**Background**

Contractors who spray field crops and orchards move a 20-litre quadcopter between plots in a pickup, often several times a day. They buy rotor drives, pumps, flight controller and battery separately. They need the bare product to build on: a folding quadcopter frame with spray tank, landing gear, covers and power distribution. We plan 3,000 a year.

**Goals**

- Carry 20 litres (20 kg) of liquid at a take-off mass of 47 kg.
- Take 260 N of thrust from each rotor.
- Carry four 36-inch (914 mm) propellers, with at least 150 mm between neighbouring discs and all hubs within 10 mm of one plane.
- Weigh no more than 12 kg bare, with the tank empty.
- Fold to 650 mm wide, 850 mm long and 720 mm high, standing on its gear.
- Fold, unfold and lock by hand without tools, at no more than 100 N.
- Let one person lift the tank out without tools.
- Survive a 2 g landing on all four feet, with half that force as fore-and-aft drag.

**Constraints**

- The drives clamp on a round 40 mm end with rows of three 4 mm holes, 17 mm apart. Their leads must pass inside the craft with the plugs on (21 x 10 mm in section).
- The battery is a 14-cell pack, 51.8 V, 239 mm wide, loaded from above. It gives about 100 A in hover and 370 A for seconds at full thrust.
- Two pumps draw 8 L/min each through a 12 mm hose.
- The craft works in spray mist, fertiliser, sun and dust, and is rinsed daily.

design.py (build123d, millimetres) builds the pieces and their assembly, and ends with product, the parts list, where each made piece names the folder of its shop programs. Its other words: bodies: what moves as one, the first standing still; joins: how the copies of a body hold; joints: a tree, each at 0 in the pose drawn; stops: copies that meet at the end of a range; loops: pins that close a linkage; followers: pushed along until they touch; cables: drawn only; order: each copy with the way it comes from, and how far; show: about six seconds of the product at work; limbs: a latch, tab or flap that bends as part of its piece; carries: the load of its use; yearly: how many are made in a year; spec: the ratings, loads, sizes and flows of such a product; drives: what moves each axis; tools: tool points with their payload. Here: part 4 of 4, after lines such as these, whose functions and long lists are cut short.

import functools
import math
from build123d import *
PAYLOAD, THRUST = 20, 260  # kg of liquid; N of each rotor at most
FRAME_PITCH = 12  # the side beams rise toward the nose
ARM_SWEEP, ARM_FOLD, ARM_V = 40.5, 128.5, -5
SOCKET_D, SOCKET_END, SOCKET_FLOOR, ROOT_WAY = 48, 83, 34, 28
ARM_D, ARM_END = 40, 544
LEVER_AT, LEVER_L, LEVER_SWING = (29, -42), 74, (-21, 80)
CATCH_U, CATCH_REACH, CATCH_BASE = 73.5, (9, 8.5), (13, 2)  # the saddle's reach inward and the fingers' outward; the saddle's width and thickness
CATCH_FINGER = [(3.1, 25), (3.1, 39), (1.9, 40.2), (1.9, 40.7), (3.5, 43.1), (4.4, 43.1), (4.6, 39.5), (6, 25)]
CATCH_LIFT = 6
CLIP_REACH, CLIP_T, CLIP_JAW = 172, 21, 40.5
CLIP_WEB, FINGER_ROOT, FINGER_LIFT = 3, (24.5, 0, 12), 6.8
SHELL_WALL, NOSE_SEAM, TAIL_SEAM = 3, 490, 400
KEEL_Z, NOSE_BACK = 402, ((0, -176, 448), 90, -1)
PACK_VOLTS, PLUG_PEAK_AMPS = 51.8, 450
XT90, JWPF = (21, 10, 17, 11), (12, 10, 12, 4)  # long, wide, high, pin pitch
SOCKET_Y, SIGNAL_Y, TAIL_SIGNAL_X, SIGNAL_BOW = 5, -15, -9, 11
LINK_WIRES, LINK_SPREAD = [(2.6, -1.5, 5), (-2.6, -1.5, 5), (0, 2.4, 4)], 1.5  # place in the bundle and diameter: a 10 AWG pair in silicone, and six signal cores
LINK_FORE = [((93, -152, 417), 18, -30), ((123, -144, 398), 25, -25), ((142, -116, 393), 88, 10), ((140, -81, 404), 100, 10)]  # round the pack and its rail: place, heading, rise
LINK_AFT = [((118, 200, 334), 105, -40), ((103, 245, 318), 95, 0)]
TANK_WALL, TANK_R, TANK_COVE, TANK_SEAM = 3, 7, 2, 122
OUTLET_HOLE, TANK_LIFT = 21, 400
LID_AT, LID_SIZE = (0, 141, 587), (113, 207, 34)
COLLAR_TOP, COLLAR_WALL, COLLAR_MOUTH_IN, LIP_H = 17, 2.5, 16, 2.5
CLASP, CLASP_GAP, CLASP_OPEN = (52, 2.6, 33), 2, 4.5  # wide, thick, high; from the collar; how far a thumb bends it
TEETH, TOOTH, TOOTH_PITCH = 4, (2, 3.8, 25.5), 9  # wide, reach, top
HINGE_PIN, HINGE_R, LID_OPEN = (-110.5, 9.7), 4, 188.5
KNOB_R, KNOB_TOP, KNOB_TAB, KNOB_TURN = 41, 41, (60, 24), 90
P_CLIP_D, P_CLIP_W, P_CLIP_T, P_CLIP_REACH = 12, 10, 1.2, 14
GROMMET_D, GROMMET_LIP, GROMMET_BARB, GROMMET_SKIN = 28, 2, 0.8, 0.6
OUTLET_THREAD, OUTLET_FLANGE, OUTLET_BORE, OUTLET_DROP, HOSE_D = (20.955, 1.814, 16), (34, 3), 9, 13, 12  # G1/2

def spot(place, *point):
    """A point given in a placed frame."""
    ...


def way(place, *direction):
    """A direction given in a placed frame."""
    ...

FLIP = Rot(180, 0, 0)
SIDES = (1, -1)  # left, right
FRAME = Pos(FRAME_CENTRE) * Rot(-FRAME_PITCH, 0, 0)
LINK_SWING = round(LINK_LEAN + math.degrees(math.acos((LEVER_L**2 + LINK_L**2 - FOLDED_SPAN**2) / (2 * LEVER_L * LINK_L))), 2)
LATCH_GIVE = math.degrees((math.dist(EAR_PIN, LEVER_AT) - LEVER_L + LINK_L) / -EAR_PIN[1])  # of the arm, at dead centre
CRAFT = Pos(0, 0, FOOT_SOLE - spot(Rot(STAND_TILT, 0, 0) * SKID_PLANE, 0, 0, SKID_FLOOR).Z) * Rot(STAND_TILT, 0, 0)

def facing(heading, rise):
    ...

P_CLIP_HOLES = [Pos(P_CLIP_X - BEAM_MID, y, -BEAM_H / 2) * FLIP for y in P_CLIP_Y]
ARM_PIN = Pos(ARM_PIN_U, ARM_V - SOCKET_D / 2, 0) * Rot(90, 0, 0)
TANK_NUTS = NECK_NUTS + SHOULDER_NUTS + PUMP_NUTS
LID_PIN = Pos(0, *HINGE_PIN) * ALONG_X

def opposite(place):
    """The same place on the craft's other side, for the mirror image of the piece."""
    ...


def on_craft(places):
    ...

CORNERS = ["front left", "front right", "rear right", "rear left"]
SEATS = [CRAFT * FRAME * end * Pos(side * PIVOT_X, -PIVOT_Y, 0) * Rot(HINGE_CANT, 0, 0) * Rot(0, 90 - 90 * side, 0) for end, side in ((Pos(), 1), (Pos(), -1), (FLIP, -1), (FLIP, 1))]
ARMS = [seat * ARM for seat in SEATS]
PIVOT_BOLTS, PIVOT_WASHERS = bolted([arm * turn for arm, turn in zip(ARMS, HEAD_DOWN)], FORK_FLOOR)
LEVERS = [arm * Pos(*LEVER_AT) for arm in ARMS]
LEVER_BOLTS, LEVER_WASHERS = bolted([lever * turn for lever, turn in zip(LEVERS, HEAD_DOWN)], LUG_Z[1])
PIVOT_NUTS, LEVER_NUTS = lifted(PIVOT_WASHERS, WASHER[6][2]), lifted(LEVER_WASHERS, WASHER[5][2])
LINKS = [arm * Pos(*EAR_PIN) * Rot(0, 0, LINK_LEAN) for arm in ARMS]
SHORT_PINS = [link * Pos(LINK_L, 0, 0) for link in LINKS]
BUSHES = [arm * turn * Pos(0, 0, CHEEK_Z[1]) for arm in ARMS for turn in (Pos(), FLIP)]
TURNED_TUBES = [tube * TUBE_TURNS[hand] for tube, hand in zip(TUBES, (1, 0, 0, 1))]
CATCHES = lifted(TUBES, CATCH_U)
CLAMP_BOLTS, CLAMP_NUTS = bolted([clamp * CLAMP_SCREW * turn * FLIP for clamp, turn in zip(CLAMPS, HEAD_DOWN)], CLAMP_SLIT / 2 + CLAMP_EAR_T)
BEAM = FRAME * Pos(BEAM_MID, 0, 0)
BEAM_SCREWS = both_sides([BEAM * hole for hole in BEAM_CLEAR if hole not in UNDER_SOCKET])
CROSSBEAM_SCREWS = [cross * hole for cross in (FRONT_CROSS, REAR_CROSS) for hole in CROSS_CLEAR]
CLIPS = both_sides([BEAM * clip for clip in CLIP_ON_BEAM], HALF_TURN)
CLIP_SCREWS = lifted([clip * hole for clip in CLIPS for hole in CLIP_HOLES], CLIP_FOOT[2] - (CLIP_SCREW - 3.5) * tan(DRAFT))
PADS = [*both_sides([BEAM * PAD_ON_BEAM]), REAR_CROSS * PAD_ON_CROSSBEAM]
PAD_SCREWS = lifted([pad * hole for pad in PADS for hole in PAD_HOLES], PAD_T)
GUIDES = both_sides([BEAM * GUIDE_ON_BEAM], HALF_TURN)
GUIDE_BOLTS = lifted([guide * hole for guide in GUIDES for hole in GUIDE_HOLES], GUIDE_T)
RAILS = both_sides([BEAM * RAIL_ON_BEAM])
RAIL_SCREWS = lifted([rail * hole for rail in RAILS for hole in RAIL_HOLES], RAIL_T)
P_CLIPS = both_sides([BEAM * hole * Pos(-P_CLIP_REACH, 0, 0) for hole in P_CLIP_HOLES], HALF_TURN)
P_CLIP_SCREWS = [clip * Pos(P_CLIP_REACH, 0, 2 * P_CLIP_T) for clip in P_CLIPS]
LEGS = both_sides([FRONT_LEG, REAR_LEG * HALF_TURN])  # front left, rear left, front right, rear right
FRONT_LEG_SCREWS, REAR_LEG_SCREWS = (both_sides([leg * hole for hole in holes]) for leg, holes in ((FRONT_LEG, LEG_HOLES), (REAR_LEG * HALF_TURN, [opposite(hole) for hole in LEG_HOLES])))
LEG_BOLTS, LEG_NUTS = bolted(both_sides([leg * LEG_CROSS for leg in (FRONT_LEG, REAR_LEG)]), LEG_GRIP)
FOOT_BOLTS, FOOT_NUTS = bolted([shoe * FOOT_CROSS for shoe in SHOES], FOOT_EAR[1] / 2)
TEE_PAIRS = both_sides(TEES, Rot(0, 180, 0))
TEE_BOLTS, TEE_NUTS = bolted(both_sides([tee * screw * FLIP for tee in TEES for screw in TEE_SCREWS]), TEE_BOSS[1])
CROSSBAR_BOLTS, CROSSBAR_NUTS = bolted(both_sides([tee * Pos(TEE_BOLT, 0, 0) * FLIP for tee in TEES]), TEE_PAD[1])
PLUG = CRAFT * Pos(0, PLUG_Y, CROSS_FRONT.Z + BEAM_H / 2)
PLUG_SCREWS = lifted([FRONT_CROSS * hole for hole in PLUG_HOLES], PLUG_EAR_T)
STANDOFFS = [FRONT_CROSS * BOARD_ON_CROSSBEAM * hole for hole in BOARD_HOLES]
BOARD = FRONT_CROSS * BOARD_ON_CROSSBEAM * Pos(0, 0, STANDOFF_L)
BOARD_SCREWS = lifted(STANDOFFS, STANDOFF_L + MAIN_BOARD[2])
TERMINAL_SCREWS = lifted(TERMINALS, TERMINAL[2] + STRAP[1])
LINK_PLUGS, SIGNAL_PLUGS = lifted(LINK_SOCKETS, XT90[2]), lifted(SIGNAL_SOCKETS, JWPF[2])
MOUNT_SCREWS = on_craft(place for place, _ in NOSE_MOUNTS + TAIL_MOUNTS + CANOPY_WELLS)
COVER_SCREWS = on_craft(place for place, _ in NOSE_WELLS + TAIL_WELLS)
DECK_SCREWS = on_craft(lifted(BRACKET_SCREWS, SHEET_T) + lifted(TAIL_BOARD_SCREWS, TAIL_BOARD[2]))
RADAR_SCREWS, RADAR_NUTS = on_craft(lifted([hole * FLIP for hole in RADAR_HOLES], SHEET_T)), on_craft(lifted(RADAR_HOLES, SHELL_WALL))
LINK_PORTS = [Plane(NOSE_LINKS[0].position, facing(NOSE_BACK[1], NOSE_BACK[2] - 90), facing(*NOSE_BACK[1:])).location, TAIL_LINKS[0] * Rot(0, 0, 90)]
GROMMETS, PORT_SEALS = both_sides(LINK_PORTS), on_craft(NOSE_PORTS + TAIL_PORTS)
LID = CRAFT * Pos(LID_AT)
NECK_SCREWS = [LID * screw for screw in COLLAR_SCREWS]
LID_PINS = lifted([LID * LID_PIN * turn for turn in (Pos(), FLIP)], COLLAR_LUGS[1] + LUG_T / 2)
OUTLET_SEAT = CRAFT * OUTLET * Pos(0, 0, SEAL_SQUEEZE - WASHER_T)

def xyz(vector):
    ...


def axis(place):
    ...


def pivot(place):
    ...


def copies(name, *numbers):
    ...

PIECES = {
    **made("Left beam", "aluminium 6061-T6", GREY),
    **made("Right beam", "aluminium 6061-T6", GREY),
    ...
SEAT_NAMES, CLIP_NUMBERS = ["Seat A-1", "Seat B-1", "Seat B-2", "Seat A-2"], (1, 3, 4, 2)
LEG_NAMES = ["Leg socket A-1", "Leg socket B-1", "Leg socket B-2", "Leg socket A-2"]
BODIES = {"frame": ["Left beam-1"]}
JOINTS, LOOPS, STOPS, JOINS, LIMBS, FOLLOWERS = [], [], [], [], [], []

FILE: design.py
for n, (corner, seat_name, clip_number) in enumerate(zip(CORNERS, SEAT_NAMES, CLIP_NUMBERS), 1):
    arm, lever_body, link, toggle, fold, latch, finger = (f"{corner} {name}" for name in ("arm", "lever", "link", "toggle", "fold", "latch", "clip"))
    tube_name, clip_name, catch_name, stud_name = f"Arm tube-{n}", f"Arm clip-{clip_number}", f"Lever catch-{n}", f"Link stud-{n}"
    bushes = copies("Pivot bush", 2 * n - 1, 2 * n)
    BODIES[arm] = [f"{name}-{n}" for name in ("Arm root", "Arm tube", "Arm sleeve", "Lever catch", "Tube screw", "Sleeve clamp", "Clamp screw", "Clamp nut")] + bushes
    BODIES[lever_body] = [f"Latch lever-{n}"]
    BODIES[link] = [f"{name}-{n}" for name in ("Link stud", "Long pin", "Short pin", "Link screw")]
    JOINTS += [
        # the link is preloaded past dead centre, and the catch keeps it there; the clip holds the folded arm
        {"name": toggle, "type": "hinge", "on": lever_body, "moves": link, **pivot(SHORT_PINS[n - 1]), "range": [-LINK_SWING, 0], "holds_by": [stud_name, catch_name]},
        {"name": fold, "type": "hinge", "on": "frame", "moves": arm, **pivot(ARMS[n - 1]), "range": [-math.ceil(10 * LATCH_GIVE) / 10, ARM_FOLD], "holds_by": [tube_name, clip_name]},
        {"name": latch, "type": "hinge", "on": "frame", "moves": lever_body, **pivot(LEVERS[n - 1]), "range": list(LEVER_SWING)},
    ]
    LOOPS.append({"between": [link, arm], **pivot(LINKS[n - 1])})
    STOPS += [
        {"joint": fold, "at": 0, "between": [f"Arm root-{n}", seat_name]},
        {"joint": toggle, "at": -LINK_SWING, "between": [tube_name, clip_name]},
        {"joint": toggle, "at": 0, "between": [f"Latch lever-{n}", f"Arm sleeve-{n}"]},
    ]
    LIMBS.append({"name": finger, "of": clip_name, "box": [[0, -CLIP_T, FINGER_ROOT[2]], [70, CLIP_T, 30]], **pivot(CLIPS[clip_number - 1] * Pos(FINGER_ROOT) * Rot(90, 0, 0)), "range": [0, FINGER_LIFT]})
    FOLLOWERS.append({"joint": finger, "between": [finger, tube_name], "toward": -1})
    for side, jaw in zip(SIDES, (f"{corner} catch A", f"{corner} catch B")):
        root_x, root_y = side * (CATCH_FINGER[0][0] + CATCH_FINGER[-1][0]) / 2, -SOCKET_D / 2 - CATCH_BASE[1] - 0.2
        box = [[min(0, side * CATCH_BASE[0]), -2 * SOCKET_D, -1], [max(0, side * CATCH_BASE[0]), root_y, CATCH_REACH[1] + 1]]
        LIMBS.append({"name": jaw, "of": catch_name, "box": box, **pivot(CATCHES[n - 1] * Pos(root_x, root_y, 0) * Rot(90 - 90 * side, 0, 0)), "range": [0, CATCH_LIFT]})
        FOLLOWERS.append({"joint": jaw, "between": [jaw, stud_name], "toward": -1})
    JOINS += [[seat_name, "Front crossbeam-1" if n < 3 else "Rear crossbeam-1", "glue"], [seat_name, "Left beam-1" if "left" in corner else "Right beam-1", "glue"]]
    JOINS += [[f"Arm tube-{n}", f"Arm root-{n}", "glue"], [f"Arm sleeve-{n}", f"Arm tube-{n}", "glue"], [f"Sleeve clamp-{n}", f"Arm tube-{n}", "clamp"]]
    JOINS += [[bush_name, f"Arm root-{n}", "press"] for bush_name in bushes]
    JOINS += [[f"Foot-{n}", f"Skid-{(n + 1) // 2}", "clamp"]]
    JOINS += [[f"{name} socket-{n}", "Main board-1" if n < 3 else f"Tail board-{n - 2}", "solder"] for name in ("Motor", "Link", "Signal")]

RIVET_NUT_NAMES = copies("Rivet nut", *range(1, len(TANK_NUTS) + 1))
BODIES["tank"] = ["Tank-1", "Tank outlet-1", "Outlet washer-1", "Strainer-1", "Collar-1", *copies("Lid pin", 1, 2), *copies("Gasket", 1, 2), *RIVET_NUT_NAMES, *copies("Collar screw", 1, 2, 3, 4)]
BODIES["lid"] = ["Lid-1", "Vent valve-1"]
BODIES["knob"] = ["Latch knob-1", "Stem seal-1", "Lock bar-1", "Knob screw-1"]
JOINTS += [
    {"name": "tank lift", "type": "slide", "on": "frame", "moves": "tank", **pivot(LID), "range": [0, TANK_LIFT], "comes_out": True},
    {"name": "lid", "type": "hinge", "on": "tank", "moves": "lid", **pivot(LID * LID_PIN), "range": [0, LID_OPEN], "after": {"lid latch": KNOB_TURN, "lid clasp": CLASP_OPEN}},
    {"name": "lid latch", "type": "hinge", "on": "lid", "moves": "knob", **pivot(LID), "range": [0, KNOB_TURN], "holds_by": ["Stem seal-1", "Lid-1"]},
]
STOPS += [
    {"joint": "tank lift", "at": 0, "between": ["Tank-1", "Tank pad-1"]},
    {"joint": "lid", "at": 0, "between": ["Lid-1", "Gasket-2"]},
    {"joint": "lid", "at": LID_OPEN, "between": ["Lid-1", "Tank-1"]},
    *({"joint": "lid latch", "at": end, "between": ["Lock bar-1", "Lid-1"]} for end in (0, KNOB_TURN)),
]
CLASP_ROOT = (0, LID_SIZE[1] / 2 + CLASP_GAP + CLASP[1] / 2, COLLAR_WALL + 0.2)
CLASP_BOX = [[-CLASP[0], (LID_SIZE[1] + CLASP_GAP) / 2, CLASP_ROOT[2]], [CLASP[0], LID_SIZE[1], CLASP[2] + 1]]
LIMBS += [{"name": "lid clasp", "of": "Collar-1", "box": CLASP_BOX, **pivot(LID * Pos(CLASP_ROOT) * Rot(0, -90, 0)), "range": [0, CLASP_OPEN]}]
JOINS += [[terminal_name, "Main board-1", "solder"] for terminal_name in copies("Board terminal", 1, 2)]
JOINS += [[f"{seal} seal-1", f"{seat}-1", "glue"] for seal, seat in (("Nose", "Nose shell"), ("Tail", "Tail shell"), ("Canopy", "Front crossbeam"), ("Plug", "Battery plug"), ("Cover", "Rear crossbeam"))]
JOINS += [[name, f"{shell} shell-1", "snap"] for shell, links, ports in (("Nose", (1, 3), (1, 2)), ("Tail", (2, 4), (3, 4))) for name in copies("Grommet", *links) + copies("Port seal", *ports)]
JOINS += [[pin, "Collar-1", "press"] for pin in copies("Lid pin", 1, 2)]
JOINS += [[nut, "Tank-1", "crimp"] for nut in RIVET_NUT_NAMES]  # set: its neck folds behind the wall
JOINS += [["Gasket-2", "Collar-1", "press"]]  # stretched over the collar's lip
JOINS += [[pole, "Battery plug-1", "press"] for pole in copies("Plug blades", 1, 2)]  # the connector is sold in one piece


def put(names, place, direction, travel):
    """A step of the assembly: the copies come from a direction of a place."""
    return {"put": [names] if isinstance(names, str) else names, "from": xyz(way(place, *direction)), "travel": travel}


def fitted(name, places, travel, only=None):
    """Steps for copies that come along their own z axes; those that come from one side go in together."""
    steps = {}
    for number, place in enumerate(places, 1):
        if only is None or number in only:
            steps.setdefault(tuple(axis(place)), put([], place, UP, travel))["put"].append(f"{name}-{number}")
    return list(steps.values())


def group(name, first, *steps):
    return {"group": name, "steps": [{"put": [first]}, *steps]}


UP, DOWN, LEFT, RIGHT, AFT, FORE = (0, 0, 1), (0, 0, -1), (1, 0, 0), (-1, 0, 0), (0, 1, 0), (0, -1, 0)


def arm_steps(n):
    arm, link = ARMS[n - 1], LINKS[n - 1]
    return [
        group(
            f"arm {n}", f"Arm root-{n}",
            *fitted("Pivot bush", BUSHES, 15, (2 * n - 1, 2 * n)),
            put(f"Arm tube-{n}", arm, LEFT, 60),
            put(f"Lever catch-{n}", arm * ARM_PIN, UP, 15),
            put(f"Tube screw-{n}", arm * ARM_PIN, UP, 25),
            put(f"Arm sleeve-{n}", arm, LEFT, ARM_END),
            put(f"Sleeve clamp-{n}", arm, LEFT, ARM_END),
            *fitted("Clamp screw", CLAMP_BOLTS, 25, [n]), *fitted("Clamp nut", CLAMP_NUTS, 15, [n]),
            put(f"Long pin-{n}", link, UP, 30),
            put(f"Link stud-{n}", link, LEFT, 45),
        ),
        put(f"@arm {n}", SEATS[n - 1], LEFT, 60),
        *fitted("Pivot bolt", PIVOT_BOLTS, 75, [n]), *fitted("Pivot washer", PIVOT_WASHERS, 20, [n]), *fitted("Pivot nut", PIVOT_NUTS, 20, [n]),
        group(f"lever {n}", f"Latch lever-{n}", put(f"Short pin-{n}", link, UP, 25)),
        put(f"@lever {n}", link, FORE, 40),
        *fitted("Lever bolt", LEVER_BOLTS, 55, [n]), *fitted("Lever washer", LEVER_WASHERS, 15, [n]), *fitted("Lever nut", LEVER_NUTS, 15, [n]),
        put(f"Link screw-{n}", link, LEFT, 16),
    ]


def skid_steps(n):
    ends = (2 * n - 1, 2 * n)
    return [
        group(
            f"skid {n}", f"Skid-{n}",
            *({"put": [f"Foot-{k}"], "along": f"Skid-{n}"} for k in ends),  # spread at its slit and wrapped on
            *(put(LEG_NAMES[k - 1], LEGS[k - 1], UP, 50) for k in ends),
            *fitted("Leg bolt", LEG_BOLTS, 45, ends), *fitted("Leg nut", LEG_NUTS, 15, ends),
            *fitted("Foot screw", FOOT_BOLTS, 25, ends), *fitted("Foot nut", FOOT_NUTS, 15, ends),
        ),
        put(f"@skid {n}", CRAFT * FRAME, DOWN, 30),
    ]


def crossbar_steps(n, name):
    left = TEE_PAIRS[n - 1]
    return [
        put([f"Tee half B-{n}", f"Tee half A-{n + 2}"], left, DOWN, 25),
        put(name, left, UP, 25),
        put([f"Tee half A-{n}", f"Tee half B-{n + 2}"], left, UP, 25),
    ]


def connectors(board, *numbers):
    names = ("Motor socket", "Link socket", "Link plug", "Signal socket", "Signal plug")
    return put([copy for name in names for copy in copies(name, *numbers)], board, UP, 10)


ORDER = [
    {"put": ["Front crossbeam-1"]},
    put("Seat A-1", CRAFT, LEFT, 60), put("Seat B-1", CRAFT, RIGHT, 60),
    *fitted("Crossbeam screw", CROSSBEAM_SCREWS, 15, range(1, 9)),
    put(["Left beam-1", "Right beam-1"], CRAFT * FRAME, AFT, 50),
    group("rear end", "Rear crossbeam-1", put("Seat A-2", CRAFT, LEFT, 60), put("Seat B-2", CRAFT, RIGHT, 60), *fitted("Crossbeam screw", CROSSBEAM_SCREWS, 15, range(9, 17))),
    put("@rear end", CRAFT * FRAME, AFT, 50),
    *fitted("Beam screw", BEAM_SCREWS, 15),
    put(copies("Arm clip", 1, 2), CRAFT, LEFT, 20), put(copies("Arm clip", 3, 4), CRAFT, RIGHT, 20),
    *fitted("Clip screw", CLIP_SCREWS, 15),
    *(put(f"Tank pad-{n}", place, DOWN, 30) for n, place in enumerate(PADS, 1)),
    *fitted("Pad screw", PAD_SCREWS, 15),
    *fitted("Tank guide", GUIDES, 20), *fitted("Guide screw", GUIDE_BOLTS, 45),
    *fitted("Battery rail", RAILS, 20), *fitted("Rail screw", RAIL_SCREWS, 20),
    *fitted("Cable clip", P_CLIPS, 15), *fitted("Cable clip screw", P_CLIP_SCREWS, 15),
    *fitted("Standoff", STANDOFFS, 15),
    group("main board", "Main board-1", put(copies("Board terminal", 1, 2), BOARD, UP, 10), connectors(BOARD, 1, 2)),
    put("@main board", BOARD, UP, 20),
    *fitted("Board screw", BOARD_SCREWS, 15),
    put(["Battery plug-1", *copies("Plug blades", 1, 2)], PLUG, UP, 40),
    *fitted("Plug screw", PLUG_SCREWS, 30), *fitted("Terminal screw", TERMINAL_SCREWS, 20),
    put(["Plug seal-1", "Canopy seal-1"], CRAFT, UP, 30), put("Cover seal-1", CRAFT, AFT, 10),
    group(
        "nose", "Nose shell-1",
        *fitted("Grommet", GROMMETS, 10, (1, 3)), *fitted("Port seal", PORT_SEALS, 25, (1, 2)),
        put("Avionics bracket-1", CRAFT, UP, 80),
        *fitted("Deck screw", DECK_SCREWS, 80, range(1, 5)),
        put("Nose seal-1", CRAFT, UP, 60),
    ),
    put("@nose", CRAFT, DOWN, 120),
    *(group(f"tail board {n}", f"Tail board-{n}", connectors(CRAFT, n + 2)) for n in (1, 2)),
    group(
        "tail", "Tail shell-1",
        *fitted("Grommet", GROMMETS, 10, (2, 4)), *fitted("Port seal", PORT_SEALS, 10, (3, 4)),
        put("Radar bracket-1", CRAFT, DOWN, 10), *fitted("Radar screw", RADAR_SCREWS, 50), *fitted("Radar nut", RADAR_NUTS, 60),
        *(put(f"@tail board {n}", CRAFT, UP, 60) for n in (1, 2)),
        *fitted("Deck screw", DECK_SCREWS, 60, range(5, 9)),
        put("Tail seal-1", CRAFT, UP, 60),
    ),
    put("@tail", CRAFT, DOWN, 70),
    put(["Canopy-1", "Tail cover-1"], CRAFT, UP, 70),
    *fitted("Shell screw", MOUNT_SCREWS, 80), *fitted("Cover screw", COVER_SCREWS, 80),
    *skid_steps(1), *skid_steps(2),
    *fitted("Front leg screw", FRONT_LEG_SCREWS, 20), *fitted("Rear leg screw", REAR_LEG_SCREWS, 15),
    *crossbar_steps(1, "Front crossbar-1"), *crossbar_steps(2, "Rear crossbar-1"),
    *fitted("Tee screw", TEE_BOLTS, 30), *fitted("Tee nut", TEE_NUTS, 12),
    *fitted("Crossbar bolt", CROSSBAR_BOLTS, 40), *fitted("Crossbar nut", CROSSBAR_NUTS, 12),
    *(step for n in (1, 2, 3, 4) for step in arm_steps(n)),
    group("lid top", "Lid-1", put("Vent valve-1", LID, DOWN, 10)),
    group(
        "filler", "Collar-1",
        put("Gasket-2", LID, UP, 10),
        {"put": ["@lid top"], "path": [xyz(way(LID, 0, CLASP_GAP - TOOTH[1] - 0.2, 0)), xyz(way(LID, 0, 0, 30))]},  # its teeth slide under the clasp
        *fitted("Lid pin", LID_PINS, 25),
        put("Latch knob-1", LID, UP, 30),
        put("Stem seal-1", LID, DOWN, 30),
        put("Lock bar-1", LID, DOWN, 30),
        put("Knob screw-1", LID, UP, 45),
        put("Gasket-1", LID, DOWN, 20),
    ),
    group(
        "tank", "Tank-1",
        put("Outlet washer-1", LID, DOWN, 10),
        put("Tank outlet-1", LID, DOWN, 25),
        put("Strainer-1", LID, UP, 390),
        *fitted("Rivet nut", on_craft(TANK_NUTS), 15),
        put("@filler", LID, UP, 30),
        *fitted("Collar screw", NECK_SCREWS, 15),
    ),
    put("@tank", LID, UP, TANK_LIFT),
]


def heading(point, toward, rise):
    """A place on the left link: z runs along it, and its pair of wires lies along x."""
    return Plane(point, x_dir=facing(toward, rise - 90), z_dir=facing(toward, rise)).location


def link_wire(number):
    """The stations of one wire of the left link: from the main board, out of the nose, under the side beam and up into the tail."""
    x, y, _ = LINK_WIRES[number]
    plugs, (*_, high, pitch), pole = (SIGNAL_PLUGS, JWPF, 0) if number == 2 else (LINK_PLUGS, XT90, SIDES[number])
    start, end = (CRAFT.inverse() * plugs[k] * Pos(0, pole * pitch / 2, high) for k in (0, 2))
    nose, tail = heading(LINK_PORTS[0].position, *NOSE_BACK[1:]), heading(LINK_PORTS[1].position, 90, 90)
    clips = [heading(spot(BEAM * hole, -P_CLIP_REACH, 0, P_CLIP_D / 2 + P_CLIP_T), 90, -FRAME_PITCH) for hole in P_CLIP_HOLES]
    spread = lambda place, by, along=0: place * Pos(by * x, by * y, along)
    turn = spread(nose, LINK_SPREAD, start.position.Y - nose.position.Y)
    rise = spread(tail, LINK_SPREAD, end.position.Z - tail.position.Z)
    return [
        *half_turn(start, turn), spread(nose, LINK_SPREAD, -SHELL_WALL - GROMMET_LIP), spread(nose, LINK_SPREAD, GROMMET_LIP),
        *(spread(place, 1) for place in (*(heading(*at) for at in LINK_FORE), *clips, *(heading(*at) for at in LINK_AFT))),
        spread(tail, LINK_SPREAD, -GROMMET_LIP), *half_turn(rise, end * FLIP, 0 if pole else SIGNAL_BOW),
    ]


def half_turn(start, end, bow=0):
    """Three places on the half circle that leads from one place back to another; it may bow forward."""
    across = end.position - start.position
    return [start, Plane(start.position + across / 2 + way(start, 0, 0, across.length / 2) - (0, bow, 0), z_dir=across).location, end]


def link_cable(number, side):
    finish = "red rubber" if number == SIDES.index(side) else "black rubber"
    places = [CRAFT * (place if side > 0 else opposite(place)) for place in link_wire(number)]
    return {"d": LINK_WIRES[number][2], "finish": finish, "through": [["frame", xyz(place.position), axis(place)] for place in places]}


# Supply: one rail, 51.8 V from the 14-cell pack (58.8 V full): about 100 A in loaded hover, and 370 A for seconds at full thrust.
#   the pack, with its own protection board -> blade plug, 300 A and 450 A for 10 s -> two bolted copper tails of 40 mm2 -> main board, with surge diode and lamp
#   main board -> two XT90 sockets for the front motors, and two XT90 links of 10 AWG -> tail boards -> an XT90 socket for each rear motor
#     each 25 A in hover, 45 A at most for long and 90 A for seconds; the buyer's motors have their own controllers
#     a motor's leads run through tube, root, the seat's window and the nearest port, and pass all of them with their plugs on
#   main board -> 3.15 A fuse -> XT30 for the flight controller's power module
#   tail board -> 5 A fuse -> XT30 for a pump with its controller; 3.15 A fuse -> XT30 for nozzles and radar. All fuses break 1500 A DC
# Signals, on sealed JWPF plugs that fit no power socket: the flight controller's eight-pole and CAN headers -> the front motors' headers,
#   and through six cores in each link -> the tail board's headers for rear motor, pump and CAN (radar, nozzles)
# Motor sockets, signal headers and outlets stay empty until the buyer plugs his equipment in.
# The craft is isolated by pulling the pack; it has no wired stop button.
CABLES = [link_cable(number, side) for side in SIDES for number in range(len(LINK_WIRES))]

product = {
    "name": "Folding spraying quadcopter frame, 20 L",
    "yearly": 3000,
    "pieces": PIECES,
    "bodies": BODIES,
    "joins": JOINS,
    "joints": JOINTS,
    "loops": LOOPS,
    "stops": STOPS,
    "limbs": LIMBS,
    "followers": FOLLOWERS,
    "drives": [],  # the frame is sold without motors; every axis is worked by hand
    "cables": CABLES,
    "order": ORDER,
    "tools": [{"on": "Tank-1", "at": xyz(spot(CRAFT, 0, TANK_SEAM, 430)), "payload_kg": PAYLOAD}],
    "carries": [{"on": ["Tank-1"], "newtons": round(PAYLOAD * 9.81)}],
    "spec": {
        "grams": 10900,
        "volts": PACK_VOLTS,
        "flows": [{"of": "water", "in": xyz(spot(LID, 0, -50, 0)), "out": xyz(spot(OUTLET_SEAT, 0, 3 * HOSE_D - 2, -OUTLET_DROP)), "bore": OUTLET_BORE - 1}],
        "loads": [{"on": f"Arm tube-{n}", "newtons": THRUST, "way": xyz(way(place, math.copysign(1, way(place, *LEFT).Z), 0, 0)), "at": xyz(spot(place, 0, 0, ARM_END - 20))} for n, place in enumerate(TURNED_TUBES, 1)],
    },
    "show": [
        {"move": {"lid latch": KNOB_TURN, "lid clasp": CLASP_OPEN}, "seconds": 0.6},
        {"move": {"lid": LID_OPEN}, "seconds": 1},
        {"move": {"lid": 0}, "seconds": 0.7},
        {"move": {"lid latch": 0, "lid clasp": 0}, "seconds": 0.4},
        {"move": {"tank lift": 150}, "seconds": 0.7},
        {"move": {"tank lift": 0}, "seconds": 0.7},
        {"move": {f"{corner} toggle": -LINK_SWING for corner in CORNERS}, "seconds": 2.2},
        {"move": {f"{corner} toggle": 0 for corner in CORNERS}, "seconds": 1.8},
    ],
}
